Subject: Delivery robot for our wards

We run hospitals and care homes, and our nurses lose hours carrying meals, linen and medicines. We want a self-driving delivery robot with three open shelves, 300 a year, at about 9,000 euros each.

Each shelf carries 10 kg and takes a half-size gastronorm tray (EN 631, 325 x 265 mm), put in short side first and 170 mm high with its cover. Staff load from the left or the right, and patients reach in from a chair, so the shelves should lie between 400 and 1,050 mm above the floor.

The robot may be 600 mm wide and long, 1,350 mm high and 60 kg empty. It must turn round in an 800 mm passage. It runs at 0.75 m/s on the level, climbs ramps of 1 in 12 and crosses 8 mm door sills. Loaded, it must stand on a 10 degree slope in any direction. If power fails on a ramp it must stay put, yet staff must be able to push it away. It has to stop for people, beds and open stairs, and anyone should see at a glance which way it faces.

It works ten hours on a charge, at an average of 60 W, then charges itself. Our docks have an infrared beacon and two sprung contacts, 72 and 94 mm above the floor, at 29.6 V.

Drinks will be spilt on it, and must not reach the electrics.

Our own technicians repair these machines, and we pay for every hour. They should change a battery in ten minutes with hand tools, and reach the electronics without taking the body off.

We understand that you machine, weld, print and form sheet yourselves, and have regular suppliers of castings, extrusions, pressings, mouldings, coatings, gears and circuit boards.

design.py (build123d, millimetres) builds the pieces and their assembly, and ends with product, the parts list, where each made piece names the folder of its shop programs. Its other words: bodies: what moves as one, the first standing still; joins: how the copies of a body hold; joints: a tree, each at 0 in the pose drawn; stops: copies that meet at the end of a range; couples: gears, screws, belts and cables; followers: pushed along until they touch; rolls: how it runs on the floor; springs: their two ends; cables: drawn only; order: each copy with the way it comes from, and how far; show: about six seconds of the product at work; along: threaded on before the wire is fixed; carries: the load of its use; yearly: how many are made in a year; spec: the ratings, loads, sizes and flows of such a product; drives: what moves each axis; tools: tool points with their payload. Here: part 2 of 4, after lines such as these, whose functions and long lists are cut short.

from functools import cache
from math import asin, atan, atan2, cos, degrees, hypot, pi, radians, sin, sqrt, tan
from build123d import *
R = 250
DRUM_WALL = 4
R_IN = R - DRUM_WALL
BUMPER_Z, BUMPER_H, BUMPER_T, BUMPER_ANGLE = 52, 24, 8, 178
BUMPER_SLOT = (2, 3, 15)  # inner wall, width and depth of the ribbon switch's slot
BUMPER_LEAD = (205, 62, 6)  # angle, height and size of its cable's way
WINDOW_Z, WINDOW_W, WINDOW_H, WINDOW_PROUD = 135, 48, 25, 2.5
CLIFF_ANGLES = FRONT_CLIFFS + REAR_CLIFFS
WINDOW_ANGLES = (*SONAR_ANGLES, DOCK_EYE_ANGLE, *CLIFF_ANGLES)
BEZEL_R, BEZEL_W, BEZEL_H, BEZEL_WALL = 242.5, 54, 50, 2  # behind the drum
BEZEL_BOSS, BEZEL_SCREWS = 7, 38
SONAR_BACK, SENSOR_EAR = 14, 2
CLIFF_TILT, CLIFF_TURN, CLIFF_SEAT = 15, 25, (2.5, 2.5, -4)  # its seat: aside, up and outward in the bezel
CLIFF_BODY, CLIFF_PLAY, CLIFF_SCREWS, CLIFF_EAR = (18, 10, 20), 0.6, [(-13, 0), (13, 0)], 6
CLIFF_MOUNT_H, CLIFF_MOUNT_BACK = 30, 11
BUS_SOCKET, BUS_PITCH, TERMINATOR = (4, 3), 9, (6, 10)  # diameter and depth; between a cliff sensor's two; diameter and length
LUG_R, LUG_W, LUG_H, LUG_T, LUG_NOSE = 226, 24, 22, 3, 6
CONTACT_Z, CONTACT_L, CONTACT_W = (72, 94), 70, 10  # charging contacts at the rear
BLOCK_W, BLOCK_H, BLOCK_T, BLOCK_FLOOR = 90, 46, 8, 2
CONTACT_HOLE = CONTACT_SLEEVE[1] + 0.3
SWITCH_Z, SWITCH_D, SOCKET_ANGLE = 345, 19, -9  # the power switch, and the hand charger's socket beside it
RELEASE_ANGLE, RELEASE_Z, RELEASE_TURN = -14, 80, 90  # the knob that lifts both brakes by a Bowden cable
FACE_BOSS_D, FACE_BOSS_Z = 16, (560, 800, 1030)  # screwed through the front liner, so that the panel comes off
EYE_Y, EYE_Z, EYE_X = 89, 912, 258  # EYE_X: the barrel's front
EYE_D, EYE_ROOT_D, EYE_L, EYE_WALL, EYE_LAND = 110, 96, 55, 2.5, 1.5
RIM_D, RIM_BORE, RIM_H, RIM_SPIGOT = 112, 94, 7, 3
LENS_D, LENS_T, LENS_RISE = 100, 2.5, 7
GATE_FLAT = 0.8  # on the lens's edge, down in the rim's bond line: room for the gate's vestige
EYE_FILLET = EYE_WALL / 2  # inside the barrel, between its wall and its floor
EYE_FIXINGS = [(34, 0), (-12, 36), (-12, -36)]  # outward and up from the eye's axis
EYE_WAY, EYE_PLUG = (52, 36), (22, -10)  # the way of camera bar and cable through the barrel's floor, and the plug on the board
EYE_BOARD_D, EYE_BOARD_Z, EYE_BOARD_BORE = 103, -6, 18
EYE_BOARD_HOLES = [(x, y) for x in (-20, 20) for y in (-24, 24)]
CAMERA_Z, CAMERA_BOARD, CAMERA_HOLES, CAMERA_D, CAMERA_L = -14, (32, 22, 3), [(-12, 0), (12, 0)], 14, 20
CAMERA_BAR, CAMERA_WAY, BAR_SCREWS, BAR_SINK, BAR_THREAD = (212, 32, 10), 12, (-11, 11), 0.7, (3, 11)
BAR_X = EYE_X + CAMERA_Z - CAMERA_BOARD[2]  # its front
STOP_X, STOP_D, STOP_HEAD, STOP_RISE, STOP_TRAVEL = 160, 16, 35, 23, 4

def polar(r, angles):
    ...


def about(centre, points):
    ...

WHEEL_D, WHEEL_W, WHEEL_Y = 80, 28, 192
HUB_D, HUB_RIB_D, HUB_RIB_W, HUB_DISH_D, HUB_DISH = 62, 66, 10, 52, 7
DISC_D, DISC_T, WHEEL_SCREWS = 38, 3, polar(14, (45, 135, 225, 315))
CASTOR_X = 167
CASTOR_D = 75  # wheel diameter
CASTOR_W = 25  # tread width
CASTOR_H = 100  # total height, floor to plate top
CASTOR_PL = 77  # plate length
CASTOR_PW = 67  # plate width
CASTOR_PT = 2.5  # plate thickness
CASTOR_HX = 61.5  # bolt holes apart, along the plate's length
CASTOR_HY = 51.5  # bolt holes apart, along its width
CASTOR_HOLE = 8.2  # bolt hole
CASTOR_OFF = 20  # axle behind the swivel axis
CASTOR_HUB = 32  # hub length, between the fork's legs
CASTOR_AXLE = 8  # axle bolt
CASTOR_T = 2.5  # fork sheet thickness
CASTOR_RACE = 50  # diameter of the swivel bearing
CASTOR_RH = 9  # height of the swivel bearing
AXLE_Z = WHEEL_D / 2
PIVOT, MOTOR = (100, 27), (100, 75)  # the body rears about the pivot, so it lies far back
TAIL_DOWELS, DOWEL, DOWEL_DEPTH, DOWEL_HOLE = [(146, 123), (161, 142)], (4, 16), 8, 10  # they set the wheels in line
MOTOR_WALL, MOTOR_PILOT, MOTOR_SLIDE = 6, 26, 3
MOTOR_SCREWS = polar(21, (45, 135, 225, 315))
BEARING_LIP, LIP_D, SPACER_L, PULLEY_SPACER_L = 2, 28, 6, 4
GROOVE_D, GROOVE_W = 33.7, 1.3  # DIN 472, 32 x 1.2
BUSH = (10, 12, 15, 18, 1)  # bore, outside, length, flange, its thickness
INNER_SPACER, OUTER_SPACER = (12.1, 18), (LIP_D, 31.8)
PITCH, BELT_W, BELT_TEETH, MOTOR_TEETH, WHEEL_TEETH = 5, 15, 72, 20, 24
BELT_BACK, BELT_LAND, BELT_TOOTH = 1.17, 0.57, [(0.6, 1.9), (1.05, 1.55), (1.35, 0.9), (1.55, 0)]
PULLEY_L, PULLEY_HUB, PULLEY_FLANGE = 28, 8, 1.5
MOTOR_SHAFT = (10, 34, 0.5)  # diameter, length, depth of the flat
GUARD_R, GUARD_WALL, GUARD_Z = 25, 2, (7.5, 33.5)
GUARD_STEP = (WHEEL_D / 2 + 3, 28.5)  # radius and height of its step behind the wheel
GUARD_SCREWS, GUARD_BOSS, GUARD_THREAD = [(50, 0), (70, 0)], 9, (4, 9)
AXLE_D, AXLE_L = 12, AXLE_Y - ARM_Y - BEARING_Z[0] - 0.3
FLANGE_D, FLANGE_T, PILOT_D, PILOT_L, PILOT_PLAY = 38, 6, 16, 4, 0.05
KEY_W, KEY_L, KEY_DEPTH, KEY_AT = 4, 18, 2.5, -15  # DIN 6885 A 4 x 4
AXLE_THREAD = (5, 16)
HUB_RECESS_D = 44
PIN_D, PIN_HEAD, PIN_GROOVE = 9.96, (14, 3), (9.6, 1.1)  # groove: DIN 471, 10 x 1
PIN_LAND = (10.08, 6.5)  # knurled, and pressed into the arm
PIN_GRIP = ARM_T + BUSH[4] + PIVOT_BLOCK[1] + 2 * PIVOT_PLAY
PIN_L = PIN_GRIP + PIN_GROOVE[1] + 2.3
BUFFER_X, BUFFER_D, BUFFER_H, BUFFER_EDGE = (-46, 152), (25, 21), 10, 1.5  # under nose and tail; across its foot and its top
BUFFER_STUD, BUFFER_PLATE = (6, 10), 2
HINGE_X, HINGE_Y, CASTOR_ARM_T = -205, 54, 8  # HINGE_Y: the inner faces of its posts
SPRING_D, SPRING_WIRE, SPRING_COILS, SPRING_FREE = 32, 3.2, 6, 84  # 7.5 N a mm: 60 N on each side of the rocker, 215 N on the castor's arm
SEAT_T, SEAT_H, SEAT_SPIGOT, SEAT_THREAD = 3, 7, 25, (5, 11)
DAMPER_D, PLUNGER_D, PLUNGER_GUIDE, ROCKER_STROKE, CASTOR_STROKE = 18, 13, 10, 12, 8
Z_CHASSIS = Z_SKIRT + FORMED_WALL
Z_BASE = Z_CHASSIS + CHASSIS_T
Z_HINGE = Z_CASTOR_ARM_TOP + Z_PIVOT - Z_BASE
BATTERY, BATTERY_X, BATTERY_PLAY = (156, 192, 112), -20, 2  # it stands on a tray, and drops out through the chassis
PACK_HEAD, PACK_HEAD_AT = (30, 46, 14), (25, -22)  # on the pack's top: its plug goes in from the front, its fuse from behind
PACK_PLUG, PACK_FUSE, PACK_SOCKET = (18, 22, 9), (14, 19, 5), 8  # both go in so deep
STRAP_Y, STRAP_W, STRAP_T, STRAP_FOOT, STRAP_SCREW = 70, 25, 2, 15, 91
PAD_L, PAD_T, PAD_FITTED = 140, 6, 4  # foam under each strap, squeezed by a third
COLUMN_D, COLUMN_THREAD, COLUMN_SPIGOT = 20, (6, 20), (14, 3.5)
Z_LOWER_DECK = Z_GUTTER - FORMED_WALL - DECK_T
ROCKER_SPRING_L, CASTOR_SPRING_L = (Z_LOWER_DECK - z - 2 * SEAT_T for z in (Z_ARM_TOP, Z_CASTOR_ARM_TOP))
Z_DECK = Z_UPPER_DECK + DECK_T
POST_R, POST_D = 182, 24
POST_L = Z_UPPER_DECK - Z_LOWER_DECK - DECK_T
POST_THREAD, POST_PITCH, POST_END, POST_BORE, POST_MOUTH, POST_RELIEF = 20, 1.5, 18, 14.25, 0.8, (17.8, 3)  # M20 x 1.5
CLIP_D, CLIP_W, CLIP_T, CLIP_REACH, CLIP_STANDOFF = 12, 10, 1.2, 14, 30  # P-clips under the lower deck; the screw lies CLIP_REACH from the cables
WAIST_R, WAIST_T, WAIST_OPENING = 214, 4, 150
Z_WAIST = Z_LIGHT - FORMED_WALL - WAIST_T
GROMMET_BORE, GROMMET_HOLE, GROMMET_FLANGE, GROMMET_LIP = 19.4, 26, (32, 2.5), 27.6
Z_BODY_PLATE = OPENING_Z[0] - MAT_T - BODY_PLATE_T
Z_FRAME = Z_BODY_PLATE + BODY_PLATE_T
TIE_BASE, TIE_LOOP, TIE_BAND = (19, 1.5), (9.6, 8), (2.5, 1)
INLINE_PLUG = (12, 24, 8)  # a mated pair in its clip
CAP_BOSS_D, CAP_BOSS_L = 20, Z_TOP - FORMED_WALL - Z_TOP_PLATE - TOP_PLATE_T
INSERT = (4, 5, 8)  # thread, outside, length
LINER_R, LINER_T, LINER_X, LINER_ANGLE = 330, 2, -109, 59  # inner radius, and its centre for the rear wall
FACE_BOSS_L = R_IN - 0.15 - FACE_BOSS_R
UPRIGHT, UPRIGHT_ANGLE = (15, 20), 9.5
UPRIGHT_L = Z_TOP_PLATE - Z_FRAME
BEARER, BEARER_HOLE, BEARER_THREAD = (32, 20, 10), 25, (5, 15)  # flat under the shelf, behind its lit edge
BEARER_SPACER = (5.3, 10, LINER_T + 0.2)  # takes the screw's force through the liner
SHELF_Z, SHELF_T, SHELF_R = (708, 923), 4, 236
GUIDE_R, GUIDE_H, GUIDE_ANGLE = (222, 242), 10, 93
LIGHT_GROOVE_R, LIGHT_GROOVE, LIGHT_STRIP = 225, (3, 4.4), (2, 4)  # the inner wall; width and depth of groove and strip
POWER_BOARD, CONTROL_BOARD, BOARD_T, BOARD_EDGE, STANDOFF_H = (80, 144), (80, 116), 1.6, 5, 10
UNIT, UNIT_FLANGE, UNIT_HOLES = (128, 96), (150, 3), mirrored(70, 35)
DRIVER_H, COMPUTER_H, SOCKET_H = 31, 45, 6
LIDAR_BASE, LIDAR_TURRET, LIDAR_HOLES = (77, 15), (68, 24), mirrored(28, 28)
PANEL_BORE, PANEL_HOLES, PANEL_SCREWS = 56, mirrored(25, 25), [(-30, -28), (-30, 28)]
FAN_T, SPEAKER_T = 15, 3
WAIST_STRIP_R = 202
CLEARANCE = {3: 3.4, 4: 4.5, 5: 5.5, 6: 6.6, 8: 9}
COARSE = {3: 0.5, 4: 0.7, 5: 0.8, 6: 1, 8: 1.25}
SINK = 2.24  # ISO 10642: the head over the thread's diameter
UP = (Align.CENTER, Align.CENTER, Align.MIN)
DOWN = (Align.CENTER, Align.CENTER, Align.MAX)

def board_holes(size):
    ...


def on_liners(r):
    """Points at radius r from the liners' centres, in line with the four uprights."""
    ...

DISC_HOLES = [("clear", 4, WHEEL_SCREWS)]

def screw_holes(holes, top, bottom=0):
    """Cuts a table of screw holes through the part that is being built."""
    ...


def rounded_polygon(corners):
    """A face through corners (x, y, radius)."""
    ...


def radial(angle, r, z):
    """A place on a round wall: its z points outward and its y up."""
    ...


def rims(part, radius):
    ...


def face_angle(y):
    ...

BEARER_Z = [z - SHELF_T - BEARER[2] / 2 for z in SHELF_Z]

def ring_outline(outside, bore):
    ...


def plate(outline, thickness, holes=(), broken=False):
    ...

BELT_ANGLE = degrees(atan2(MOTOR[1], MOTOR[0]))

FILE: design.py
def make_upright():
    with BuildPart() as upright:
        Box(*UPRIGHT, UPRIGHT_L, align=UP)
        with Locations((0, 0, 0), (0, 0, UPRIGHT_L)):
            Hole(COLUMN_THREAD[0] / 2, COLUMN_THREAD[1])
        with Locations(*[radial(0, UPRIGHT[0] / 2, z - Z_FRAME) for z in BEARER_Z]):
            CounterSinkHole(CLEARANCE[5] / 2, SINK * 5 / 2, counter_sink_angle=90)
        with Locations(*[radial(0, UPRIGHT[0] / 2, EYE_Z + up - Z_FRAME) for up in BAR_SCREWS]):
            Hole(BAR_THREAD[0] / 2, BAR_THREAD[1])
    return upright.part


# The middles of the front uprights' outer faces, in the camera bar's coordinates; then its screws, where they leave its front.
UPRIGHT_FACE = on_liners(LINER_R + LINER_T + UPRIGHT[0])[0]
BAR_SEATS = [Pos(side * UPRIGHT_FACE[1], 0, UPRIGHT_FACE[0] - BAR_X) * Rot(0, side * UPRIGHT_ANGLE, 0) for side in (-1, 1)]
BAR_SEAT_W = UPRIGHT[1] + 2
BAR_HOLES = [seat * Pos(0, up, (BAR_X - UPRIGHT_FACE[0]) / cos(radians(UPRIGHT_ANGLE))) for seat in BAR_SEATS for up in BAR_SCREWS]
BAR_CAMERAS = [(EYE_Y, 0), (-EYE_Y, 0)]
CAMERA_BAR_HOLES = [("tap", 3, [hole for camera in BAR_CAMERAS for hole in about(camera, CAMERA_HOLES)])]


def make_camera_bar():
    """z = 0 is its front, and y is up."""
    with BuildPart() as bar:
        Box(*CAMERA_BAR, align=DOWN)
        with Locations(*BAR_SEATS):
            Box(BAR_SEAT_W, 2 * CAMERA_BAR[1], CAMERA_BAR[2], align=DOWN, mode=Mode.SUBTRACT)
        with Locations(*[hole * Pos(0, 0, BAR_SINK) for hole in BAR_HOLES]):
            CounterSinkHole(CLEARANCE[3] / 2, SINK * 3 / 2 + 2 * BAR_SINK, counter_sink_angle=90)
        with Locations(*BAR_CAMERAS):
            Hole(CAMERA_WAY / 2)
        screw_holes(CAMERA_BAR_HOLES, 0)
    return bar.part


def make_shelf_bearer():
    """Its end at z = 0 is screwed to an upright, and shuts the liner in; y is up."""
    with BuildPart() as bearer:
        Box(BEARER[1], BEARER[2], BEARER[0], align=DOWN)
        Hole(BEARER_THREAD[0] / 2, BEARER_THREAD[1])
        with Locations(Location((0, 0, -BEARER_HOLE), (90, 0, 0))):
            Hole(4 / 2)
    return bearer.part


CONTACT_THREAD = (4, 6)


def make_charging_contact():
    with BuildPart() as contact:
        Box(CONTACT_L, CONTACT_W, CONTACT_W, align=UP)
        Hole(CONTACT_THREAD[0] / 2, CONTACT_THREAD[1])
    return contact.part


def arc_bar(r0, r1, z0, z1, angle):
    with BuildPart() as bar:
        with BuildSketch(Plane.XZ.rotated((0, 0, -angle / 2))):
            with Locations((r0, z0)):
                Rectangle(r1 - r0, z1 - z0, align=Align.MIN)
        revolve(axis=Axis.Z, revolution_arc=angle)
    return bar.part


GUIDE_REBATE = SHELF_R + 0.2


def make_light_guide():
    """z = 0 is the shelf's top."""
    with BuildPart() as guide:
        add(arc_bar(*GUIDE_R, -GUIDE_H, 0, GUIDE_ANGLE))
        Hole(GUIDE_REBATE, SHELF_T)
        add(arc_bar(LIGHT_GROOVE_R, LIGHT_GROOVE_R + LIGHT_GROOVE[0], -SHELF_T - LIGHT_GROOVE[1], 0, GUIDE_ANGLE + 2), mode=Mode.SUBTRACT)
    return guide.part


# ================================================================ turned
EDGE = 0.5  # chamfers and lead-ins
COLUMN_L = Z_LOWER_DECK - Z_BASE
WAIST_COLUMN_L = Z_WAIST - Z_DECK
WAIST_SPACER_L = Z_BODY_PLATE - Z_WAIST - WAIST_T
PILLAR_L = CASTOR_H - BUFFER_H - Z_BASE


def make_column():
    with BuildPart() as column:
        Cylinder(COLUMN_D / 2, COLUMN_L, align=UP)
        chamfer(rims(column, COLUMN_D / 2), EDGE)
        with Locations((0, 0, 0), (0, 0, COLUMN_L)):
            Hole(COLUMN_THREAD[0] / 2, COLUMN_THREAD[1])
    return column.part


def make_waist_column():
    top = WAIST_COLUMN_L + COLUMN_SPIGOT[1]
    with BuildPart() as column:
        Cylinder(COLUMN_D / 2, WAIST_COLUMN_L, align=UP)
        Cylinder(COLUMN_SPIGOT[0] / 2, top, align=UP)
        chamfer([*rims(column, COLUMN_D / 2), rims(column, COLUMN_SPIGOT[0] / 2).sort_by(Axis.Z)[-1]], EDGE)
        with Locations((0, 0, 0), (0, 0, top)):
            Hole(COLUMN_THREAD[0] / 2, COLUMN_THREAD[1])
    return column.part


def sleeve(bore, outside, length, edge=0):
    with BuildPart() as part:
        Cylinder(outside / 2, length, align=UP)
        if edge:
            chamfer(rims(part, outside / 2), edge)
        Hole(bore / 2)
    return part.part


def make_waist_spacer():
    return sleeve(CLEARANCE[6], COLUMN_D, WAIST_SPACER_L, EDGE)


def make_stop_pillar():
    return sleeve(BUFFER_STUD[0], BUFFER_D[0], PILLAR_L, EDGE)


def make_spring_seat():
    with BuildPart() as seat:
        Cylinder(SPRING_D / 2, SEAT_T, align=UP)
        Cylinder(SEAT_SPIGOT / 2, SEAT_H, align=UP)
        chamfer(rims(seat, SEAT_SPIGOT / 2).sort_by(Axis.Z)[-1], EDGE)
        screw_holes([("sunk", SEAT_THREAD[0], [(0, 0)])], SEAT_H)
    return seat.part


def make_rocker_spring():
    return sleeve(SPRING_D - 2 * SPRING_WIRE, SPRING_D, ROCKER_SPRING_L)


def make_castor_spring():
    return sleeve(SPRING_D - 2 * SPRING_WIRE, SPRING_D, CASTOR_SPRING_L)


def make_inner_spacer():
    return sleeve(*INNER_SPACER, SPACER_L)


def make_pulley_spacer():
    return sleeve(*INNER_SPACER, PULLEY_SPACER_L)


def make_bearer_spacer():
    return sleeve(*BEARER_SPACER)


def make_outer_spacer():
    return sleeve(*OUTER_SPACER, SPACER_L)


def make_post():
    """Hollow, for the cables that cross the slot."""
    with BuildPart() as post:
        Cylinder(POST_THREAD / 2, POST_L + 2 * POST_END)
        chamfer(rims(post, POST_THREAD / 2), 1)
        with Locations((0, 0, -(POST_L + POST_RELIEF[1]) / 2), (0, 0, (POST_L + POST_RELIEF[1]) / 2)):
            Cylinder(POST_D / 2, POST_RELIEF[1], mode=Mode.SUBTRACT)
            Cylinder(POST_RELIEF[0] / 2, POST_RELIEF[1])
        Cylinder(POST_D / 2, POST_L)
        Hole(POST_BORE / 2)
        chamfer(rims(post, POST_BORE / 2), POST_MOUTH)
    return post.part


def make_pivot_pin():
    with BuildPart() as pin:
        Cylinder(PIN_HEAD[0] / 2, PIN_HEAD[1], align=UP)
        Cylinder(PIN_D / 2, PIN_L, align=DOWN)
        Cylinder(PIN_LAND[0] / 2, PIN_LAND[1], align=DOWN)
        chamfer(pin.edges().filter_by(GeomType.CIRCLE).sort_by(Axis.Z)[0], EDGE)
        chamfer(pin.edges().filter_by(GeomType.CIRCLE).sort_by(Axis.Z)[-1], EDGE)
        with Locations((0, 0, -PIN_GRIP)):
            Cylinder(PIN_D, PIN_GROOVE[1], align=DOWN, mode=Mode.SUBTRACT)
            Cylinder(PIN_GROOVE[0] / 2, PIN_GROOVE[1], align=DOWN)
    return pin.part


def make_axle():
    with BuildPart() as axle:
        Cylinder(AXLE_D / 2, AXLE_L, align=DOWN)
        Cylinder(FLANGE_D / 2, FLANGE_T, align=UP)
        Cylinder((PILOT_D - PILOT_PLAY) / 2, FLANGE_T + PILOT_L, align=UP)
        ends = axle.edges().filter_by(GeomType.CIRCLE).sort_by(Axis.Z)
        chamfer([ends[0], ends[-1], *rims(axle, FLANGE_D / 2)], EDGE)
        with BuildSketch(Plane((AXLE_D / 2 - KEY_DEPTH, 0, KEY_AT), (0, 0, 1), (1, 0, 0))):
            SlotOverall(KEY_L, KEY_W)
        extrude(amount=KEY_W, mode=Mode.SUBTRACT)
        with Locations((0, 0, -AXLE_L)):
            Hole(AXLE_THREAD[0] / 2, AXLE_THREAD[1])
        screw_holes([("tap", 4, WHEEL_SCREWS)], FLANGE_T)
    return axle.part


@cache
def make_wheel_hub():
    """z = 0 is its inner side."""
    with BuildPart() as hub:
        Cylinder(HUB_D / 2, WHEEL_W, align=UP)
        with Locations((0, 0, WHEEL_W / 2)):
            Cylinder(HUB_RIB_D / 2, HUB_RIB_W)  # keys the tyre
        Hole(HUB_RECESS_D / 2, FLANGE_T)
        with Locations((0, 0, WHEEL_W)):
            Hole(HUB_DISH_D / 2, HUB_DISH)
        Hole(PILOT_D / 2)
        screw_holes(DISC_HOLES, WHEEL_W)
    return hub.part


def make_cap_boss():
    return sleeve(INSERT[1], CAP_BOSS_D, CAP_BOSS_L)


def make_face_boss():
    return sleeve(INSERT[1], FACE_BOSS_D, FACE_BOSS_L)


# ================================================================ moulded and printed
DRAFT = 1


@cache
def make_tyre():
    with BuildPart() as tyre:
        Cylinder(WHEEL_D / 2, WHEEL_W, align=UP)
        fillet(rims(tyre, WHEEL_D / 2), 5)
        Hole(HUB_D / 2)
        with Locations((0, 0, WHEEL_W / 2)):
            Cylinder(HUB_RIB_D / 2, HUB_RIB_W, mode=Mode.SUBTRACT)
    return tyre.part


def make_bumper():
    """A half ring about +x, with a slot from below for the ribbon switch."""
    wall, width, depth = BUMPER_SLOT
    section = rounded_polygon([(R, 0, 0), (R + BUMPER_T, 0, 2), (R + BUMPER_T, BUMPER_H - 6, 4), (R + 2, BUMPER_H, 1), (R, BUMPER_H, 0)])
    with BuildPart() as bumper:
        with BuildSketch(Plane.XZ.rotated((0, 0, -BUMPER_ANGLE / 2))):
            add(section)
        revolve(axis=Axis.Z, revolution_arc=BUMPER_ANGLE)
        add(arc_bar(R + wall, R + wall + width, 0, depth, BUMPER_ANGLE - 2), mode=Mode.SUBTRACT)
        with Locations(Rot(0, 0, BUMPER_LEAD[0] - 180) * Pos(R + 1, 0)):
            Box(2 * wall, BUMPER_LEAD[2], depth, align=UP, mode=Mode.SUBTRACT)
    return bumper.part


BEZEL_NOSE = R + WINDOW_PROUD - BEZEL_R
BEZEL_BORE = (WINDOW_W - 2 * BEZEL_WALL, WINDOW_H - 2 * BEZEL_WALL)
BEZEL_HOLES = [(0, -BEZEL_SCREWS / 2), (0, BEZEL_SCREWS / 2)]


def make_sensor_bezel():
    """Bonded inside the drum; its nose looks through the window along z."""
    with BuildPart() as bezel:
        with BuildSketch():
            RectangleRounded(BEZEL_W, BEZEL_H, 6)
        extrude(amount=DRUM_WALL, taper=DRAFT)
        with Locations(Location((0, 0, -BEZEL_R), (90, 0, 0))):
            Cylinder(R_IN, 2 * BEZEL_H, mode=Mode.INTERSECT)
        with BuildSketch():
            SlotOverall(WINDOW_W, WINDOW_H)
        extrude(amount=BEZEL_NOSE, taper=DRAFT)
        with BuildSketch():
            SlotOverall(*BEZEL_BORE)
        extrude(amount=BEZEL_NOSE, taper=DRAFT, mode=Mode.SUBTRACT)
        with Locations(*BEZEL_HOLES):
            Cone(3, 3.2, BEZEL_BOSS, align=DOWN)
            with Locations((0, 0, -BEZEL_BOSS)):
                Cone(1.2, 1.05, BEZEL_BOSS + 1.5, align=UP, mode=Mode.SUBTRACT)
    return bezel.part


def window_plug(back):
    """What fills a bezel's bore from that far behind it, with an ear on each boss."""
    with BuildPart() as part:
        with BuildSketch(Plane.XY.offset(-back)):
            SlotOverall(BEZEL_BORE[0] - 0.6, BEZEL_BORE[1] - 0.6)
        extrude(amount=back + BEZEL_NOSE + 0.3)
        with BuildSketch(Plane.XY.offset(-BEZEL_BOSS)):
            SlotCenterToCenter(BEZEL_SCREWS, 9, rotation=90)
        extrude(amount=-SENSOR_EAR)
        with Locations(*BEZEL_HOLES):
            Hole(3.2 / 2)
    return part.part


CLIFF_PLACES = {hand: Pos(-hand * CLIFF_SEAT[0], *CLIFF_SEAT[1:]) * Rot(0, hand * CLIFF_TURN, 0) * Rot(CLIFF_TILT, 0, 0) for hand in (1, -1)}


@cache
def make_cliff_mount():
    """Holds a cliff sensor at its tilt and turn, in the bezel's coordinates."""
    wide, high, long = CLIFF_BODY
    with BuildPart() as mount:
        add(window_plug(CLIFF_MOUNT_BACK))
        with BuildSketch(Plane.XY.offset(-CLIFF_MOUNT_BACK)):
            RectangleRounded(BEZEL_W - 4, CLIFF_MOUNT_H, 4)
        extrude(amount=CLIFF_MOUNT_BACK - 0.5)
        with Locations(CLIFF_PLACES[1]):
            Box(wide + CLIFF_PLAY, high + CLIFF_PLAY, 2 * long, align=UP, mode=Mode.SUBTRACT)
            Box(wide + CLIFF_PLAY, high + CLIFF_PLAY, long, align=DOWN, mode=Mode.SUBTRACT)
            with Locations(*CLIFF_SCREWS):
                Hole(1.8 / 2, 6)
        with BuildSketch(CLIFF_PLACES[1]):  # for its ears
            SlotCenterToCenter(2 * CLIFF_SCREWS[1][0], CLIFF_EAR + CLIFF_PLAY)
        extrude(amount=-long, mode=Mode.SUBTRACT)
    return mount.part


def make_mirrored_cliff_mount():
    with BuildPart() as mount:
        add(make_cliff_mount())
        mirror(about=Plane.YZ, mode=Mode.REPLACE)
    return mount.part

def make_cover_lug():
    """An angle with two gussets, bonded inside a drum; its screw is at the origin."""
    reach = R_IN - LUG_R
    lean = LUG_H * tan(radians(DRAFT / 2))
    with BuildPart() as lug:
        with BuildSketch():
            with Locations((-LUG_NOSE, 0)):
                Rectangle(2 * reach, LUG_W, align=(Align.MIN, Align.CENTER))
        extrude(amount=LUG_H, taper=DRAFT)
        with Locations((-LUG_R, 0)):
            Cone(R_IN, R_IN - lean, LUG_H, align=UP, rotation=(0, 0, 180), mode=Mode.INTERSECT)
        with BuildSketch(Plane.XY.offset(LUG_T)):
            with Locations((reach - LUG_T, 0)):
                RectangleRounded(2 * reach, LUG_W - 6, 1.5, align=(Align.MAX, Align.CENTER))
        extrude(amount=LUG_H, taper=-DRAFT, mode=Mode.SUBTRACT)
        floor = lug.edges().filter_by_position(Axis.Z, LUG_T - 0.01, LUG_T + 0.01)
        fillet(floor.filter_by(lambda e: e.center().X > 1 - LUG_NOSE), 1)
        with BuildSketch(Plane.XZ):
            Polygon((-LUG_NOSE - 1, LUG_T + 1), (reach - 2 * LUG_T, LUG_H), (-LUG_NOSE - 1, LUG_H), align=None)
        extrude(amount=LUG_W, both=True, mode=Mode.SUBTRACT)
        Hole(CLEARANCE[4] / 2)
    return lug.part


def make_charging_block():
    """z = 0 touches the drum."""
    with BuildPart() as block:
        with BuildSketch(Plane.XY.offset(BLOCK_T)):
            RectangleRounded(BLOCK_W, BLOCK_H, 8)
        extrude(amount=-2 * BLOCK_T)
        fillet(block.edges().group_by(Axis.Z)[-1], 2)
        with Locations(Location((0, 0, -R), (90, 0, 0))):
            Cylinder(R, 2 * BLOCK_H, mode=Mode.SUBTRACT)
        with Locations(*[(0, z - sum(CONTACT_Z) / 2, BLOCK_FLOOR) for z in CONTACT_Z]):
            Box(CONTACT_L + 0.8, CONTACT_W + 0.6, BLOCK_T, align=UP, mode=Mode.SUBTRACT)
            Hole(CONTACT_HOLE / 2)
    return block.part


def guard_shell(inset):
    """The guard's outside, less inset."""
    centres, (low, high) = hypot(*MOTOR), GUARD_Z
    with BuildPart() as shell:
        with BuildSketch(Plane.XY.offset(low)):
            with Locations((centres / 2, 0)):
                SlotCenterToCenter(centres, 2 * (GUARD_R - inset))
        extrude(amount=high - low - inset, taper=DRAFT)
        fillet(shell.edges().group_by(Axis.Z)[-1], GUARD_WALL + 1 - inset)
        with Locations((0, 0, GUARD_STEP[1])):
            Cone(GUARD_STEP[0], GUARD_STEP[0] + 0.6, high, align=UP, mode=Mode.SUBTRACT)
    return shell.part


def make_belt_guard():
    """Round both pulleys, the wheel's at the origin; z = 0 is the arm's face. The wheel closes its open end."""
    with BuildPart() as guard:
        add(guard_shell(0))
        add(guard_shell(GUARD_WALL), mode=Mode.SUBTRACT)
        with Locations(*GUARD_SCREWS):
            Cone(GUARD_BOSS / 2 - 0.3, GUARD_BOSS / 2, GUARD_Z[1], align=UP)
            Cone(CLEARANCE[4] / 2 + 0.3, CLEARANCE[4] / 2, GUARD_Z[1], align=UP, mode=Mode.SUBTRACT)
    return guard.part


def eye_cup(inset):
    """The barrel's outside, less inset; z = 0 is its front, and x points away from the other eye."""
    with BuildPart() as cup:
        Cylinder(EYE_D / 2 - inset, EYE_LAND, align=DOWN)
        with Locations((0, 0, -EYE_LAND)):
            Cone(EYE_ROOT_D / 2 - inset, EYE_D / 2 - inset, EYE_L, align=DOWN)
        with Locations(Location((-EYE_Y, 0, -EYE_X), (-90, 0, 0))):
            Cylinder(R + inset, 2 * EYE_D, mode=Mode.SUBTRACT)
        if inset:
            fillet(cup.faces().filter_by(GeomType.CYLINDER).sort_by(SortBy.AREA)[-1].edges(), EYE_FILLET)
    return cup.part


EYE_SCREWS = [Pos(-EYE_Y, up, -EYE_X) * Rot(0, face_angle(EYE_Y + out), 0) * Pos(0, 0, R + EYE_WALL) for out, up in EYE_FIXINGS]


def make_eye_barrel():
    """A cup whose floor fits the face, with bosses for the light board."""
    with BuildPart() as barrel:
        add(eye_cup(0))
        add(eye_cup(EYE_WALL), mode=Mode.SUBTRACT)
        with Locations(*[(x, y, EYE_BOARD_Z) for x, y in EYE_BOARD_HOLES]):
            Cone(2.5, 2.2, EYE_L / 2, align=DOWN)
            Cone(0.8, 0.9, 5.5, align=DOWN, mode=Mode.SUBTRACT)
        add(eye_cup(0), mode=Mode.INTERSECT)
        with BuildSketch():
            RectangleRounded(*EYE_WAY, 3)
        extrude(amount=-EYE_L, taper=-DRAFT, mode=Mode.SUBTRACT)
        with Locations(*EYE_SCREWS):
            Cylinder(CLEARANCE[3] / 2, 3 * EYE_WALL, mode=Mode.SUBTRACT)
    return barrel.part


def make_eye_rim():
    """The lights shine into the end of its spigot. It is bonded to mask, lens and barrel with black silicone, which a blade parts for service."""
    spigot, seat, lean = EYE_D / 2 - EYE_WALL - 0.1, LENS_D / 2 + 0.1, 0.1
    section = rounded_polygon([(RIM_BORE / 2, -RIM_SPIGOT, 0), (spigot - 3 * lean, -RIM_SPIGOT, 0), (spigot, 0, 0), (RIM_D / 2, 0, 0), (RIM_D / 2, EYE_LAND, 0),
                               (RIM_D / 2 - 2 * lean, RIM_H, 3), (seat + lean, RIM_H, 1), (seat, 0, 0), (RIM_BORE / 2 + lean, 0, 0)])
    with BuildPart() as rim:
        with BuildSketch(Plane.XZ):
            add(section)
        revolve(axis=Axis.Z)
    return rim.part


def make_eye_lens():
    edge, land = LENS_D / 2, RIM_BORE / 2
    with BuildPart() as lens:
        with BuildSketch(Plane.XZ):
            with BuildLine():
                Polyline((land, 0), (edge, 0), (edge, LENS_T))
                TangentArc((0, LENS_RISE + LENS_T), (edge, LENS_T), tangent=(1, 0))
                Line((0, LENS_RISE + LENS_T), (0, LENS_RISE))
                TangentArc((0, LENS_RISE), (land, 0), tangent=(1, 0))
            make_face()
        revolve(axis=Axis.Z)
        split(bisect_by=Plane.YZ.offset(edge - GATE_FLAT), keep=Keep.BOTTOM)
    return lens.part


# ================================================================ circuit boards
def board_outline(size):
    with BuildSketch() as sketch:
        RectangleRounded(*size, 3)
        with Locations(*board_holes(size)):
            Circle(3.2 / 2, mode=Mode.SUBTRACT)
    return sketch.sketch


def make_power_board():
    return plate(board_outline(POWER_BOARD), BOARD_T)


def make_controller_board():
    return plate(board_outline(CONTROL_BOARD), BOARD_T)


def eye_board_outline():
    with BuildSketch() as sketch:
        add(ring_outline(EYE_BOARD_D, EYE_BOARD_BORE))
        with Locations(*EYE_BOARD_HOLES):
            Circle(2.7 / 2, mode=Mode.SUBTRACT)
    return sketch.sketch


def make_eye_board():
    return plate(eye_board_outline(), BOARD_T)


# ================================================================ standard parts
HEX_KEY = {3: 2.5, 4: 3, 5: 4, 6: 5, 8: 6}
SMALL_KEY = {3: 2, 4: 2.5, 5: 3, 6: 4}


def hex_socket(key, z, depth):
    extrude(Face(Wire.make_polygon([(x, y, z) for x, y in polar(key / sqrt(3), range(0, 360, 60))])), amount=depth, dir=(0, 0, -1), mode=Mode.SUBTRACT)


@cache
def make_cap_screw(d, length):
    """ISO 4762"""
    with BuildPart() as screw:
        Cylinder({3: 5.5, 4: 7, 5: 8.5, 6: 10, 8: 13}[d] / 2, d, align=UP)
        Cylinder(d / 2, length, align=DOWN)
        hex_socket(HEX_KEY[d], d, 0.55 * d)
    return screw.part


@cache
def make_button_screw(d, length):
    """ISO 7380"""
    head, high = {3: 5.7, 4: 7.6, 5: 9.5, 6: 10.5}[d] / 2, 0.55 * d
    with BuildPart() as screw:
        with BuildSketch(Plane.XZ):
            with BuildLine():
                Polyline((0.42 * d, high), (0, high), (0, -length), (d / 2, -length), (d / 2, 0), (head, 0), (head, 0.15 * high))
                RadiusArc((head, 0.15 * high), (0.42 * d, high), -d)
            make_face()
        revolve(axis=Axis.Z)
        hex_socket(SMALL_KEY[d], high, 0.6 * high)
    return screw.part


@cache
def make_sunk_screw(d, length):
    """ISO 10642"""
    with BuildPart() as screw:
        Cone(d / 2, SINK * d / 2, (SINK - 1) * d / 2, align=DOWN)
        Cylinder(d / 2, length, align=DOWN)
        hex_socket(SMALL_KEY[d], 0, 0.4 * d)
    return screw.part


@cache
def make_tapping_screw(d, length):
    with BuildPart() as screw:
        Cylinder(0.95 * d, 0.8 * d, align=UP)
        fillet(screw.edges().sort_by(Axis.Z)[-1], 0.35 * d)
        Cylinder(d / 2, length - 0.8 * d, align=DOWN)
        with Locations((0, 0, -length)):
            Cone(0.1 * d, d / 2, 0.8 * d, align=UP)
        with Locations((0, 0, 0.8 * d), Location((0, 0, 0.8 * d), 90)):
            Box(d, 0.2 * d, 0.8 * d, mode=Mode.SUBTRACT)
    return screw.part


def make_set_screw(d, length):
    """ISO 4026"""
    with BuildPart() as screw:
        Cylinder(d / 2, length, align=DOWN)
        hex_socket(d / 2, 0, length / 2)
    return screw.part


def make_nut(d, flats, height, collar=0):
    with BuildPart() as nut:
        with BuildSketch():
            RegularPolygon(flats / 2, 6, major_radius=False)
        extrude(amount=height)
        if collar:
            Cylinder(0.47 * flats, height + collar, align=UP)
        Hole(d / 2)
    return nut.part


def make_dowel():
    """ISO 2338"""
    with BuildPart() as dowel:
        Cylinder(DOWEL[0] / 2, DOWEL[1], align=UP)
        chamfer(rims(dowel, DOWEL[0] / 2), 0.4)
    return dowel.part


def make_standoff(d, flats, height, stud):
    pitch = COARSE[d]
    with BuildPart() as standoff:
        Cylinder(0.59 * flats, height, align=UP)
        chamfer(standoff.edges().filter_by(GeomType.CIRCLE), 0.08 * flats)
        with BuildSketch():
            RegularPolygon(flats / 2, 6, major_radius=False, rotation=30)
        extrude(amount=height, mode=Mode.INTERSECT)
        with Locations((0, 0, height)):
            Hole(d / 2, stud)
        Cylinder(d / 2 - 0.65 * pitch, 1.5 * pitch, align=DOWN)  # undercut
        with Locations((0, 0, -1.5 * pitch)):
            Cylinder(d / 2, stud - 1.5 * pitch, align=DOWN)
        chamfer(standoff.edges().group_by(Axis.Z)[0], 0.6 * pitch)
    return standoff.part


def make_insert():
    with BuildPart() as insert:
        Cylinder(INSERT[1] / 2, INSERT[2], align=DOWN)
        Hole(INSERT[0] / 2)
    return insert.part


BORE_CLIP_T = 1.2  # ring thickness
BORE_CLIP_LUG = 5.4  # height of the lugs, across the ring
BORE_CLIP_B = 3.2  # ring's width opposite the gap
BORE_CLIP_HOLE = 2.5  # plier holes
BORE_CLIP_GAP = 6.6  # gap between the lugs, fitted


def make_bore_clip_ring():
    outer = GROOVE_D / 2  # it presses on the groove's floor
    reach, across = outer - BORE_CLIP_LUG + BORE_CLIP_HOLE, BORE_CLIP_GAP / 2 + BORE_CLIP_HOLE  # a plier hole from the middle of the ring, and of the gap
    turn = asin(across / reach)
    with BuildPart() as ring:
        with BuildSketch() as flat:
            Circle(outer + BORE_CLIP_B)
            with Locations((0, -0.2 * BORE_CLIP_B)):
                Circle(outer - 0.8 * BORE_CLIP_B, mode=Mode.SUBTRACT)  # off centre: the ring thins towards its lugs
            with Locations(Location((0, 0, 0), (0, 0, degrees(turn)))):
                with Locations((-BORE_CLIP_GAP / 4, -outer)):
                    Rectangle(2 * BORE_CLIP_HOLE + BORE_CLIP_GAP / 2, 2 * BORE_CLIP_LUG)
            mirror(about=Plane.YZ)
            Circle(outer, mode=Mode.INTERSECT)
            Rectangle(BORE_CLIP_GAP, 2 * outer, align=(Align.CENTER, Align.MAX), mode=Mode.SUBTRACT)
            fillet(flat.vertices(), 0.2 * BORE_CLIP_B)
            with Locations(*[(side * across, -reach * cos(turn)) for side in (-1, 1)]):
                Circle(BORE_CLIP_HOLE / 2, mode=Mode.SUBTRACT)  # for the pliers
        extrude(amount=BORE_CLIP_T)
    return ring.part


PIN_CLIP_T = 1  # ring thickness
PIN_CLIP_LUG = 3.3  # height of the lugs, across the ring
PIN_CLIP_B = 1.8  # ring's width opposite the gap
PIN_CLIP_HOLE = 1.5  # plier holes
PIN_CLIP_WIDE = 3.0  # width of a lug, along the ring
PIN_CLIP_GAP = 2.4  # gap between the lugs, fitted


def make_pin_clip_ring():
    inner = PIN_GROOVE[0] / 2  # it sits on the groove's floor
    across = PIN_CLIP_GAP / 2 + PIN_CLIP_WIDE / 2  # from the middle to a plier hole
    with BuildPart() as ring:
        with BuildSketch() as flat:
            with Locations((0, 0.2 * PIN_CLIP_B)):
                Circle(inner + 0.8 * PIN_CLIP_B)  # off centre: the ring thins towards its lugs
            with Locations((-across, -0.6 * inner), (across, -0.6 * inner)):
                Rectangle(PIN_CLIP_WIDE, inner + PIN_CLIP_LUG, align=(Align.CENTER, Align.MAX))
            Circle(inner + PIN_CLIP_LUG, mode=Mode.INTERSECT)
            Circle(inner, mode=Mode.SUBTRACT)
            Rectangle(PIN_CLIP_GAP, inner + 2 * PIN_CLIP_LUG, align=(Align.CENTER, Align.MAX), mode=Mode.SUBTRACT)
            fillet(flat.vertices(), 0.15 * PIN_CLIP_B)
            down = sqrt((inner + PIN_CLIP_LUG - PIN_CLIP_HOLE) ** 2 - across**2)
            with Locations((-across, -down), (across, -down)):
                Circle(PIN_CLIP_HOLE / 2, mode=Mode.SUBTRACT)  # for the pliers
        extrude(amount=PIN_CLIP_T)
    return ring.part


def make_bush():
    bore, outside, length, flange, t = BUSH
    with BuildPart() as bush:
        Cylinder(outside / 2, length - t, align=DOWN)
        Cylinder(flange / 2, t, align=UP)
        Hole(bore / 2)
    return bush.part


def make_buffer():
    with BuildPart() as buffer:
        Cone(BUFFER_D[0] / 2, BUFFER_D[1] / 2, BUFFER_H, align=UP)
        fillet(buffer.edges().group_by(Axis.Z)[-1], BUFFER_EDGE)
        Cylinder(BUFFER_D[0] / 2 - 1, BUFFER_PLATE, align=UP, mode=Mode.SUBTRACT)
    return buffer.part


def make_buffer_stud():
    with BuildPart() as stud:
        Cylinder(BUFFER_D[0] / 2 - 1, BUFFER_PLATE, align=UP)
        Cylinder(BUFFER_STUD[0] / 2, BUFFER_STUD[1], align=DOWN)
        chamfer(stud.edges().group_by(Axis.Z)[0], 0.6)
    return stud.part


def make_grommet(wall, wider=0):
    """The wall lies on z = 0; drawn as it is before the spacer or post stretches it."""
    flange, t = GROMMET_FLANGE
    with BuildPart() as grommet:
        with Locations((0, 0, wall)):
            Cylinder((flange + wider) / 2, t, align=UP)
        fillet(grommet.edges().group_by(Axis.Z)[-1], 0.6 * t)
        Cone((GROMMET_HOLE + wider) / 2 - EDGE, (GROMMET_LIP + wider) / 2, t, align=DOWN)
        Cylinder((GROMMET_HOLE + wider) / 2, wall, align=UP)
        Hole((GROMMET_BORE + wider) / 2)
    return grommet.part


def make_cable_clip():
    """Screwed shut; its screw is at the origin, and the cables run along x."""
    outside = CLIP_D / 2 + CLIP_T
    with BuildPart() as clip:
        with BuildSketch(Plane.YZ):
            with Locations((-CLIP_W / 2, 0)):
                Rectangle(CLIP_REACH + CLIP_W / 2, 2 * CLIP_T, align=Align.MIN)
            with Locations((CLIP_REACH, outside)):
                Circle(outside)
                Circle(CLIP_D / 2, mode=Mode.SUBTRACT)
        extrude(amount=CLIP_W / 2, both=True)
        fillet(clip.edges().filter_by(Axis.Z).group_by(Axis.Y)[0], 0.4 * CLIP_W)
        Hole(4.4 / 2)
    return clip.part


def make_inline_plug():
    """Plug and socket, mated along y, in a self-adhesive clip."""
    wide, long, high = INLINE_PLUG
    with BuildPart() as pair:
        Box(wide, long, high, align=UP)
        fillet(pair.edges().filter_by(Axis.Y).group_by(Axis.Z)[-1], 1.5)
        with Locations((0, 0, high)):
            Box(wide / 3, long / 3, 1.5)  # the latch
    return pair.part


def make_battery_pad():
    """As it is before the strap squeezes it."""
    with BuildPart() as pad:
        Box(PAD_L, STRAP_W, PAD_T, align=DOWN)
    return pad.part


def make_cable_tie():
    """On its self-adhesive mount; the cables run along y."""
    with BuildPart() as tie:
        Box(TIE_BASE[0], TIE_BASE[0], TIE_BASE[1], align=UP)
        with BuildSketch(Plane.XZ):
            with Locations((0, TIE_BASE[1] + TIE_LOOP[1] / 2)):
                RectangleRounded(TIE_LOOP[0] + 2 * TIE_BAND[1], TIE_LOOP[1] + 2 * TIE_BAND[1], 2 * TIE_BAND[1])
                RectangleRounded(*TIE_LOOP, TIE_BAND[1], mode=Mode.SUBTRACT)
        extrude(amount=TIE_BAND[0] / 2, both=True)
    return tie.part


def make_key():
    with BuildPart() as key:
        with BuildSketch(Plane((AXLE_D / 2 - KEY_DEPTH, 0, KEY_AT), (0, 0, 1), (1, 0, 0))):
            SlotOverall(KEY_L, KEY_W)
        extrude(amount=KEY_W)
    return key.part


# ================================================================ bought units
def pitch_radius(teeth):
    return teeth * PITCH / (2 * pi)


MOTOR_HUB = 23
PULLEY_PHASE = 3 * 360 / MOTOR_TEETH  # in mesh, with the set screws between the motor's screws


def make_pulley(teeth, bore, hub):
    """HTD 5M; the hub's end is at z = 0."""
    tip = pitch_radius(teeth) - BELT_LAND
    with BuildPart() as pulley:
        with BuildSketch(Plane.XY.offset(PULLEY_HUB)):
            Circle(tip)
            with PolarLocations(tip, teeth):
                RectangleRounded(4.3, 3.2, 1.45, mode=Mode.SUBTRACT)
        extrude(amount=PULLEY_L - PULLEY_HUB)
        with Locations((0, 0, PULLEY_HUB), (0, 0, PULLEY_L - PULLEY_FLANGE)):
            Cylinder(tip + 2.5, PULLEY_FLANGE, align=UP)
        Cylinder(hub / 2, PULLEY_HUB, align=UP)
        Hole(bore / 2)
        if bore == AXLE_D:  # keyway, DIN 6885
            Box(bore / 2 + 1.8, KEY_W, PULLEY_L, align=(Align.MIN, Align.CENTER, Align.MIN), mode=Mode.SUBTRACT)
        else:  # two set screws
            with Locations(*[radial(a, 0, PULLEY_HUB / 2) for a in (0, 90)]):
                Cylinder(5 / 2, hub, align=UP, mode=Mode.SUBTRACT)
    return pulley.part


def make_belt():
    """Round the wheel's pulley at the origin and the motor's on x."""
    r1, r2, centres = pitch_radius(WHEEL_TEETH), pitch_radius(MOTOR_TEETH), hypot(*MOTOR)
    a = asin((r1 - r2) / centres)
    run, small, large = centres * cos(a), r2 * (pi - 2 * a), r1 * (pi + 2 * a)
    length = 2 * run + small + large

    def spot(s, h):
        """s along the pitch line from the middle of the large wrap, and h outside it."""
        s = (s + length / 2) % length - length / 2
        way, s = (1 if s >= 0 else -1), abs(s)
        if s < large / 2:
            x, y = -(r1 + h) * cos(s / r1), (r1 + h) * sin(s / r1)
        elif s < large / 2 + run:
            x, y = (r1 + h) * sin(a) + (s - large / 2) * cos(a), (r1 + h) * cos(a) - (s - large / 2) * sin(a)
        else:
            x, y = centres + (r2 + h) * cos((length / 2 - s) / r2), (r2 + h) * sin((length / 2 - s) / r2)
        return x, way * y

    tooth = [(-u, h) for u, h in reversed(BELT_TOOTH)] + BELT_TOOTH
    inside = [spot(k * length / BELT_TEETH + u, 0.05 - BELT_LAND - h) for k in range(BELT_TEETH) for u, h in tooth]
    back = [spot(s, BELT_BACK) for s in (-large / 2, 0, large / 2, large / 2 + run, length / 2, -large / 2 - run)]
    with BuildPart() as belt:
        with BuildSketch():
            with BuildLine():
                ThreePointArc(*back[:3])
                Line(*back[2:4])
                ThreePointArc(*back[3:])
                Line(back[5], back[0])
            make_face()
            Polygon(*reversed(inside), align=None, mode=Mode.SUBTRACT)
        extrude(amount=BELT_W / 2, both=True)
    return belt.part


SOCKET_BOX = (39, -60, 4)  # its sockets lie above the motor's axis and behind its face, and stand out so far
MOTOR_SOCKETS = {"motor": (-11, 13), "encoder": (3, 10), "brake": (13, 6)}  # place and width; each plug is 5 thick, and passes a post
LEVER_BACK, LEVER_L, LEVER_SWING, LEVER_PIN = 120, 43, 10, (4, 21)  # the brake's hand lever: behind the face, to its eye, degrees; its pins' size and inner ends


def make_drive_motor():
    """Gearbox, motor, and the cover of brake and encoder behind the face at z = 0."""
    up, back, proud = SOCKET_BOX
    with BuildPart() as motor:
        Cylinder(52 / 2, 46, align=DOWN)
        Cylinder(MOTOR_PILOT / 2, 2, align=UP)
        with BuildSketch(Plane.XY.offset(-46)):
            RectangleRounded(57, 57, 8)
        extrude(amount=-66)
        Cylinder(50 / 2, 140, align=DOWN)
        with Locations((0, 36, back)):
            Box(38, 17, 30, align=DOWN)
        for x, wide in MOTOR_SOCKETS.values():
            with Locations((x, up, back)):
                Box(wide + 1, 6, proud, align=UP)
        Hole(MOTOR_SHAFT[0] / 2 + 0.03, 20)
        with Locations(*[radial(a, LEVER_PIN[1] - 0.1, -LEVER_BACK) for a in (0, 180)]):
            Cylinder(LEVER_PIN[0] / 2 + 0.05, 5, align=UP, mode=Mode.SUBTRACT)
        with Locations(*MOTOR_SCREWS):
            Hole(5 / 2, 12)
    return motor.part


def make_motor_shaft():
    d, length, flat = MOTOR_SHAFT
    with BuildPart() as shaft:
        with Locations((0, 0, -20)):
            Cylinder(d / 2, length + 20, align=UP)
        with Locations((d - flat, 0, 6)):
            Box(d, d, length, align=UP, mode=Mode.SUBTRACT)
    return shaft.part


def make_brake_lever():
    """A stirrup under the brake's cover, on two pins along x; y is up."""
    inside, t, wide = 26.5, 2.5, 8
    with BuildPart() as lever:
        with BuildSketch():
            Circle(inside + t)
            Circle(inside, mode=Mode.SUBTRACT)
            with Locations((0, wide / 2)):
                Rectangle(4 * inside, inside, align=(Align.CENTER, Align.MIN), mode=Mode.SUBTRACT)
        extrude(amount=wide / 2, both=True)
        with Locations(*[radial(a, LEVER_PIN[1], 0) for a in (0, 180)]):
            Cylinder(LEVER_PIN[0] / 2, inside + 1 - LEVER_PIN[1], align=UP)
        with Locations((0, -inside - 1)):
            Box(wide, LEVER_L + wide / 2 - inside, t, align=(Align.CENTER, Align.MAX, Align.CENTER))
        with Locations((0, -LEVER_L)):
            Hole(1)
    return lever.part


def make_damper(spring, stroke):
    """Hangs from z = 0, inside a spring of that length."""
    length = spring - 2 * (SEAT_H - SEAT_T) - stroke
    with BuildPart() as damper:
        Cylinder(DAMPER_D / 2, length, align=DOWN)
        Hole(SEAT_THREAD[0] / 2, SEAT_THREAD[1])
        with Locations((0, 0, -length)):
            Hole(PLUNGER_D / 2 + 0.03, PLUNGER_GUIDE + stroke)
    return damper.part


def make_plunger(stroke):
    with BuildPart() as plunger:
        Cylinder(PLUNGER_D / 2, PLUNGER_GUIDE + stroke, align=UP)
        fillet(plunger.edges().sort_by(Axis.Z)[0], EDGE)
    return plunger.part


def make_castor_plate():
    with BuildPart() as plate:
        with Locations((0, 0, -CASTOR_PT / 2)):
            Box(CASTOR_PL, CASTOR_PW, CASTOR_PT)
        fillet(plate.edges().filter_by(Axis.Z), 2.5 * CASTOR_PT)
        with GridLocations(CASTOR_HX, CASTOR_HY, 2, 2):
            Hole(CASTOR_HOLE / 2)
        with Locations((0, 0, -CASTOR_PT)):  # upper ball race
            Cone(0.36 * CASTOR_RACE, 0.46 * CASTOR_RACE, 0.45 * CASTOR_RH, rotation=(180, 0, 0), align=(Align.CENTER, Align.CENTER, Align.MIN))
        floor = CASTOR_PT + CASTOR_RH + CASTOR_T
        with Locations((0, 0, -floor / 2 - 0.2)):  # king pin, riveted under the fork
            Cylinder(CASTOR_AXLE / 2 + 1, floor + 0.4 - CASTOR_PT)
        with Locations((0, 0, -floor - 0.2)):
            Cone(0.8 * CASTOR_AXLE + 1, 0.6 * CASTOR_AXLE, 0.3 * CASTOR_AXLE, rotation=(180, 0, 0), align=(Align.CENTER, Align.CENTER, Align.MIN))
        Cylinder(0.8 * CASTOR_AXLE, CASTOR_PT, mode=Mode.SUBTRACT)  # the pin's head lies sunk in the plate
    return plate.part


def make_castor_fork():
    top, axle = -CASTOR_PT - CASTOR_RH, CASTOR_D / 2 - CASTOR_H
    with BuildPart() as fork:
        with BuildSketch(Plane.YZ):  # bent sheet: a crown and two legs
            with Locations((0, top - CASTOR_H)):
                RectangleRounded(CASTOR_HUB + 2 * CASTOR_T, 2 * CASTOR_H, 2.5 * CASTOR_T)
                RectangleRounded(CASTOR_HUB, 2 * CASTOR_H - 2 * CASTOR_T, 1.5 * CASTOR_T, mode=Mode.SUBTRACT)
        extrude(amount=2 * CASTOR_D, both=True)
        with BuildSketch(Plane.XZ):  # outline from the side
            with Locations((-CASTOR_OFF, axle)):
                Circle(1.3 * CASTOR_AXLE)
            with Locations((0, top - CASTOR_RH / 2)):
                Rectangle(CASTOR_RACE, CASTOR_RH)
            make_hull()
        extrude(amount=CASTOR_D, both=True, mode=Mode.INTERSECT)
        with Locations((0, 0, top)):  # lower ball race
            Cone(CASTOR_RACE / 2, 0.46 * CASTOR_RACE, 0.5 * CASTOR_RH, align=(Align.CENTER, Align.CENTER, Align.MIN))
        with Locations((0, 0, top)):
            Cylinder(CASTOR_AXLE / 2 + 1.1, 3 * CASTOR_RH, mode=Mode.SUBTRACT)
        with Locations(Location((-CASTOR_OFF, 0, axle), (90, 0, 0))):
            Cylinder(CASTOR_AXLE / 2, CASTOR_HUB + 2 * CASTOR_T + 1.6 * CASTOR_AXLE)
        for side in (-1, 1):  # bolt head and nut
            with BuildSketch(Plane((-CASTOR_OFF, side * (CASTOR_HUB / 2 + CASTOR_T), axle), (1, 0, 0), (0, side, 0))):
                RegularPolygon(0.8 * CASTOR_AXLE, 6, major_radius=False)
            extrude(amount=0.65 * CASTOR_AXLE)
    return fork.part


def make_castor_wheel():
    with BuildPart() as wheel:
        with Locations(Location((-CASTOR_OFF, 0, CASTOR_D / 2 - CASTOR_H), (90, 0, 0))):
            Cylinder(CASTOR_D / 2, CASTOR_W)
        fillet(wheel.edges().filter_by(GeomType.CIRCLE), 0.16 * CASTOR_W)
        for side in (-1, 1):
            with Locations(Location((-CASTOR_OFF, side * CASTOR_W / 2, CASTOR_D / 2 - CASTOR_H), (90, 0, 0))):
                Cylinder(0.38 * CASTOR_D, 0.06 * CASTOR_W, mode=Mode.SUBTRACT)  # the rim lies in from the tread
                Cylinder(0.33 * CASTOR_D, 0.6 * CASTOR_W, mode=Mode.SUBTRACT)
        with Locations(Location((-CASTOR_OFF, 0, CASTOR_D / 2 - CASTOR_H), (90, 0, 0))):
            Cylinder(0.9 * CASTOR_AXLE + 2, CASTOR_HUB - 0.4)
            Cylinder(CASTOR_AXLE / 2 + 0.1, 2 * CASTOR_HUB, mode=Mode.SUBTRACT)
    return wheel.part


PACK_FACES = [Pos(*PACK_HEAD_AT, BATTERY[2] + PACK_HEAD[2] / 2) * Rot(0, 0, a) * Pos(PACK_HEAD[0] / 2 - PACK_SOCKET, 0) for a in (180, 0)]  # the floors of its two sockets


def make_pack_insert(size):
    """The plug or the fuse; it goes in toward -x."""
    with BuildPart() as insert:
        Box(*size, align=(Align.MIN, Align.CENTER, Align.CENTER))
        fillet(insert.edges().filter_by(Axis.X).group_by(Axis.Y)[0], 2)  # keys it
    return insert.part


def make_battery():
    with BuildPart() as battery:
        Box(*BATTERY, align=UP)
        fillet(battery.edges().filter_by(Axis.Y), 4)
        with Locations((*PACK_HEAD_AT, BATTERY[2])):
            Box(*PACK_HEAD, align=UP)
        add([face * make_pack_insert(size) for face, size in zip(PACK_FACES, (PACK_PLUG, PACK_FUSE))], mode=Mode.SUBTRACT)
    return battery.part


# The mouths of a sensor's two bus sockets, toward the sensor before it and the one after
WINDOW_SOCKETS = {way: Pos(way * (BEZEL_BORE[0] - 0.6) / 2, 0, 3 - SONAR_BACK) * Rot(0, 90 * way, 0) for way in (-1, 1)}
CLIFF_SOCKETS = {way: Pos(way * BUS_PITCH / 2, 0, -CLIFF_BODY[2] / 2) * Rot(180, 0, 0) for way in (-1, 1)}


def make_window_sensor():
    """A potted probe with two ears, in the bezel's coordinates."""
    with BuildPart() as sensor:
        add(window_plug(SONAR_BACK))
        with Locations(*WINDOW_SOCKETS.values()):
            Hole(BUS_SOCKET[0] / 2, BUS_SOCKET[1])
    return sensor.part


def make_cliff_sensor():
    """Its ears lie under z = 0, and it looks along z."""
    with BuildPart() as sensor:
        with BuildSketch():
            SlotCenterToCenter(2 * CLIFF_SCREWS[1][0], CLIFF_EAR)
        extrude(amount=-SENSOR_EAR)
        Box(*CLIFF_BODY)
        with Locations(*CLIFF_SCREWS):
            Hole(2.4 / 2)
        with Locations(*CLIFF_SOCKETS.values()):
            Hole(BUS_SOCKET[0] / 2, BUS_SOCKET[1])
    return sensor.part


def make_bus_terminator():
    with BuildPart() as plug:
        Cylinder(TERMINATOR[0] / 2, TERMINATOR[1], align=UP)
        Cylinder(BUS_SOCKET[0] / 2, BUS_SOCKET[1], align=DOWN)
    return plug.part


def make_ring_terminal():
    with BuildPart() as terminal:
        with BuildSketch():
            with Locations((0, 4.5)):
                SlotCenterToCenter(9, 8, rotation=90)
        extrude(amount=-0.8)
        with Locations((0, 9)):
            Cylinder(2.5, 7, align=DOWN)
        Hole(4.3 / 2)
    return terminal.part


def make_lidar():
    """Hangs from z = 0; the beam leaves the turret level."""
    with BuildPart() as lidar:
        with BuildSketch():
            RectangleRounded(LIDAR_BASE[0], LIDAR_BASE[0], 10)
        extrude(amount=-LIDAR_BASE[1])
        Cylinder(LIDAR_TURRET[0] / 2, LIDAR_BASE[1] + LIDAR_TURRET[1], align=DOWN)
        fillet(lidar.edges().sort_by(Axis.Z)[0], 3)
        with Locations(*LIDAR_HOLES):
            Hole(3 / 2, 6)
    return lidar.part


DRIVER_PLUGS = {"left motor": (-10, -12), "left encoder": (10, -12), "right motor": (-10, 14), "right encoder": (10, 14), "power": (34, 30), "can": (-44, 30)}
COMPUTER_PLUGS = {"power": (52, -32), "lidar": (28, -32), "controller": (-52, -32), "left camera": (-52, -12), "right camera": (-52, 8)}


def flanged_unit(height, plugs):
    with BuildPart() as unit:
        Box(UNIT_FLANGE[0], UNIT[1], UNIT_FLANGE[1], align=UP)
        Box(*UNIT, height, align=UP)
        fillet(unit.edges().filter_by(Axis.Z), 3)
        with Locations(*[(x, y, height) for x, y in plugs.values()]):
            Box(15, 10, SOCKET_H, align=UP)
        screw_holes([("clear", 4, UNIT_HOLES)], 0)
    return unit.part


def make_motor_driver():
    return flanged_unit(DRIVER_H, DRIVER_PLUGS)


def make_computer():
    with BuildPart() as computer:
        add(flanged_unit(COMPUTER_H, COMPUTER_PLUGS))
        with Locations((-12, 0, COMPUTER_H)):
            with GridLocations(7, 1, 8, 1):
                Box(4, UNIT[1], 8, align=DOWN, mode=Mode.SUBTRACT)  # cooling fins
        with Locations((52, 36, COMPUTER_H)):
            Cone(5, 4, 80, align=UP)  # Wi-Fi aerial
    return computer.part


def make_fan():
    with BuildPart() as fan:
        with BuildSketch():
            RectangleRounded(60, 60, 4)
            Circle(28.5, mode=Mode.SUBTRACT)
        extrude(amount=-FAN_T)
        Cylinder(14.5, FAN_T - 1, align=DOWN)
        with PolarLocations(21, 3):
            Box(18, 3, 2, align=DOWN)
        with Locations((0, 0, -8)):
            with PolarLocations(20, 7):
                Box(14, 11, 1, rotation=(40, 0, 0))
        screw_holes([("clear", 4, PANEL_HOLES)], 0)
    return fan.part


def make_speaker():
    with BuildPart() as speaker:
        with BuildSketch():
            RectangleRounded(60, 60, 4)
        extrude(amount=-SPEAKER_T)
        Cone(16, 28, 18, align=DOWN)
        with Locations((0, 0, -18)):
            Cylinder(20, 12, align=DOWN)
        Cone(9, 25, 11, align=DOWN, mode=Mode.SUBTRACT)
        screw_holes([("clear", 4, PANEL_HOLES)], 0)
    return speaker.part


SWITCH_TRAVEL, SWITCH_CAP = 2.5, 14.5


def make_power_switch():
    with BuildPart() as switch:
        Cone(11, 10, 2, align=UP)
        Cylinder(SWITCH_D / 2, 16, align=DOWN)
        Cylinder(8, 32, align=DOWN)
        Hole(SWITCH_CAP / 2 + 0.05, 4 + SWITCH_TRAVEL)
    return switch.part


def make_power_button():
    with BuildPart() as button:
        with Locations((0, 0, -4)):
            Cylinder(SWITCH_CAP / 2, 6.3, align=UP)
    return button.part


def make_release_knob():
    with BuildPart() as knob:
        add(make_power_button())
        with BuildSketch(Plane.XY.offset(2.3)):
            SlotOverall(22, 5, rotation=90)
        extrude(amount=7.5)
        fillet(knob.edges().group_by(Axis.Z)[-1], 1.5)
    return knob.part


def make_charge_socket():
    with BuildPart() as socket:
        add(make_power_switch())
        with Locations((-3, 0), (3, 0)):
            Cylinder(1, 8, align=DOWN)
    return socket.part


def make_socket_cap():
    with BuildPart() as cap:
        with Locations((0, 0, 2)):
            Cylinder(10, 2, align=UP)
        fillet(cap.edges().sort_by(Axis.Z)[-1], 1)
        Cylinder(SWITCH_CAP / 2 + 0.2, 6)
        Cylinder(5, 3, align=DOWN, mode=Mode.SUBTRACT)
    return cap.part


STOP_DEEP, STOP_COLLAR = 26, 5


def make_stop_body():
    with BuildPart() as body:
        Cylinder(11, STOP_COLLAR, align=UP)
        Cylinder(STOP_D / 2, 10, align=DOWN)
        Box(11, 11, STOP_DEEP, align=DOWN)
        with Locations((0, 0, STOP_COLLAR)):
            Hole(5.05, STOP_COLLAR + STOP_TRAVEL)
    return body.part


def make_stop_head():
    with BuildPart() as head:
        with Locations((0, 0, STOP_RISE)):
            Cylinder(STOP_HEAD / 2, STOP_RISE - STOP_COLLAR - STOP_TRAVEL, align=DOWN)
        fillet(head.edges().sort_by(Axis.Z)[-1], 8)
        fillet(head.edges().sort_by(Axis.Z)[0], 3)
        Cylinder(5, STOP_RISE - 1, align=UP)
    return head.part


def make_camera():
    """Its board lies under z = 0; its lens looks along z."""
    with BuildPart() as camera:
        Box(*CAMERA_BOARD, align=DOWN)
        Cylinder(CAMERA_D / 2, CAMERA_L, align=UP)
        with Locations(*CAMERA_HOLES):
            Hole(3.2 / 2)
    return camera.part


def make_ribbon_switch():
    wall, width, depth = BUMPER_SLOT
    return arc_bar(R + wall, R + wall + width, 1, depth, BUMPER_ANGLE - 4)


def make_shelf_light():
    """Its back is the inner face."""
    floor = -SHELF_T - LIGHT_GROOVE[1]
    return arc_bar(LIGHT_GROOVE_R, LIGHT_GROOVE_R + LIGHT_STRIP[0], floor, floor + LIGHT_STRIP[1], GUIDE_ANGLE - 6)


def make_waist_light():
    return arc_bar(WAIST_STRIP_R, WAIST_STRIP_R + 4, 0, 10, 358)

# ================================================================ places
SIDES = {"left": -1, "right": 1}


def at(points, z, down=False):
    return [Location((x, y, z), (180 * down, 0, 0)) for x, y in points]


def sides(y, spots=((0, 0),), inward=False):
    """Places on the left arm, then the right, y from the middle: z points outward (or inward) and y up."""
    return [Plane((x, side * y, AXLE_Z + z), (-side, 0, 0), (0, side, 0)).location * Rot(0, 180 * inward, 0) for side in SIDES.values() for x, z in spots]


def along_belt(y, spot=(0, 0)):
    """As sides, with x along the belt."""
    return [place * Rot(0, 0, angle) for place, angle in zip(sides(y, [spot]), (BELT_ANGLE, 180 - BELT_ANGLE))]


CASTORS = [Location((-CASTOR_X, 0, CASTOR_H)), Location((CASTOR_X, 0, CASTOR_H), 180)]
WINDOWS = {a: radial(a, BEZEL_R, WINDOW_Z) for a in WINDOW_ANGLES}
HANDS = {a: 1 if a % 180 > 90 else -1 for a in CLIFF_ANGLES}
CLIFFS = {a: WINDOWS[a] * CLIFF_PLACES[hand] for a, hand in HANDS.items()}
BUS = sorted(WINDOW_ANGLES, key=lambda a: (180 - a) % 360)  # from the front window once round, clockwise
BUS_END = CLIFFS[BUS[-1]] * CLIFF_SOCKETS[-1]
FITTINGS = {"switch": (0, SWITCH_Z), "socket": (SOCKET_ANGLE, SWITCH_Z), "release": (RELEASE_ANGLE, RELEASE_Z)}
ON_DRUM = {name: radial(a, R, z) for name, (a, z) in FITTINGS.items()}
HINGE = (HINGE_X, Z_HINGE - AXLE_Z)
PACK = Pos(BATTERY_X, 0, Z_CHASSIS)
BAR = radial(180, BAR_X, EYE_Z)
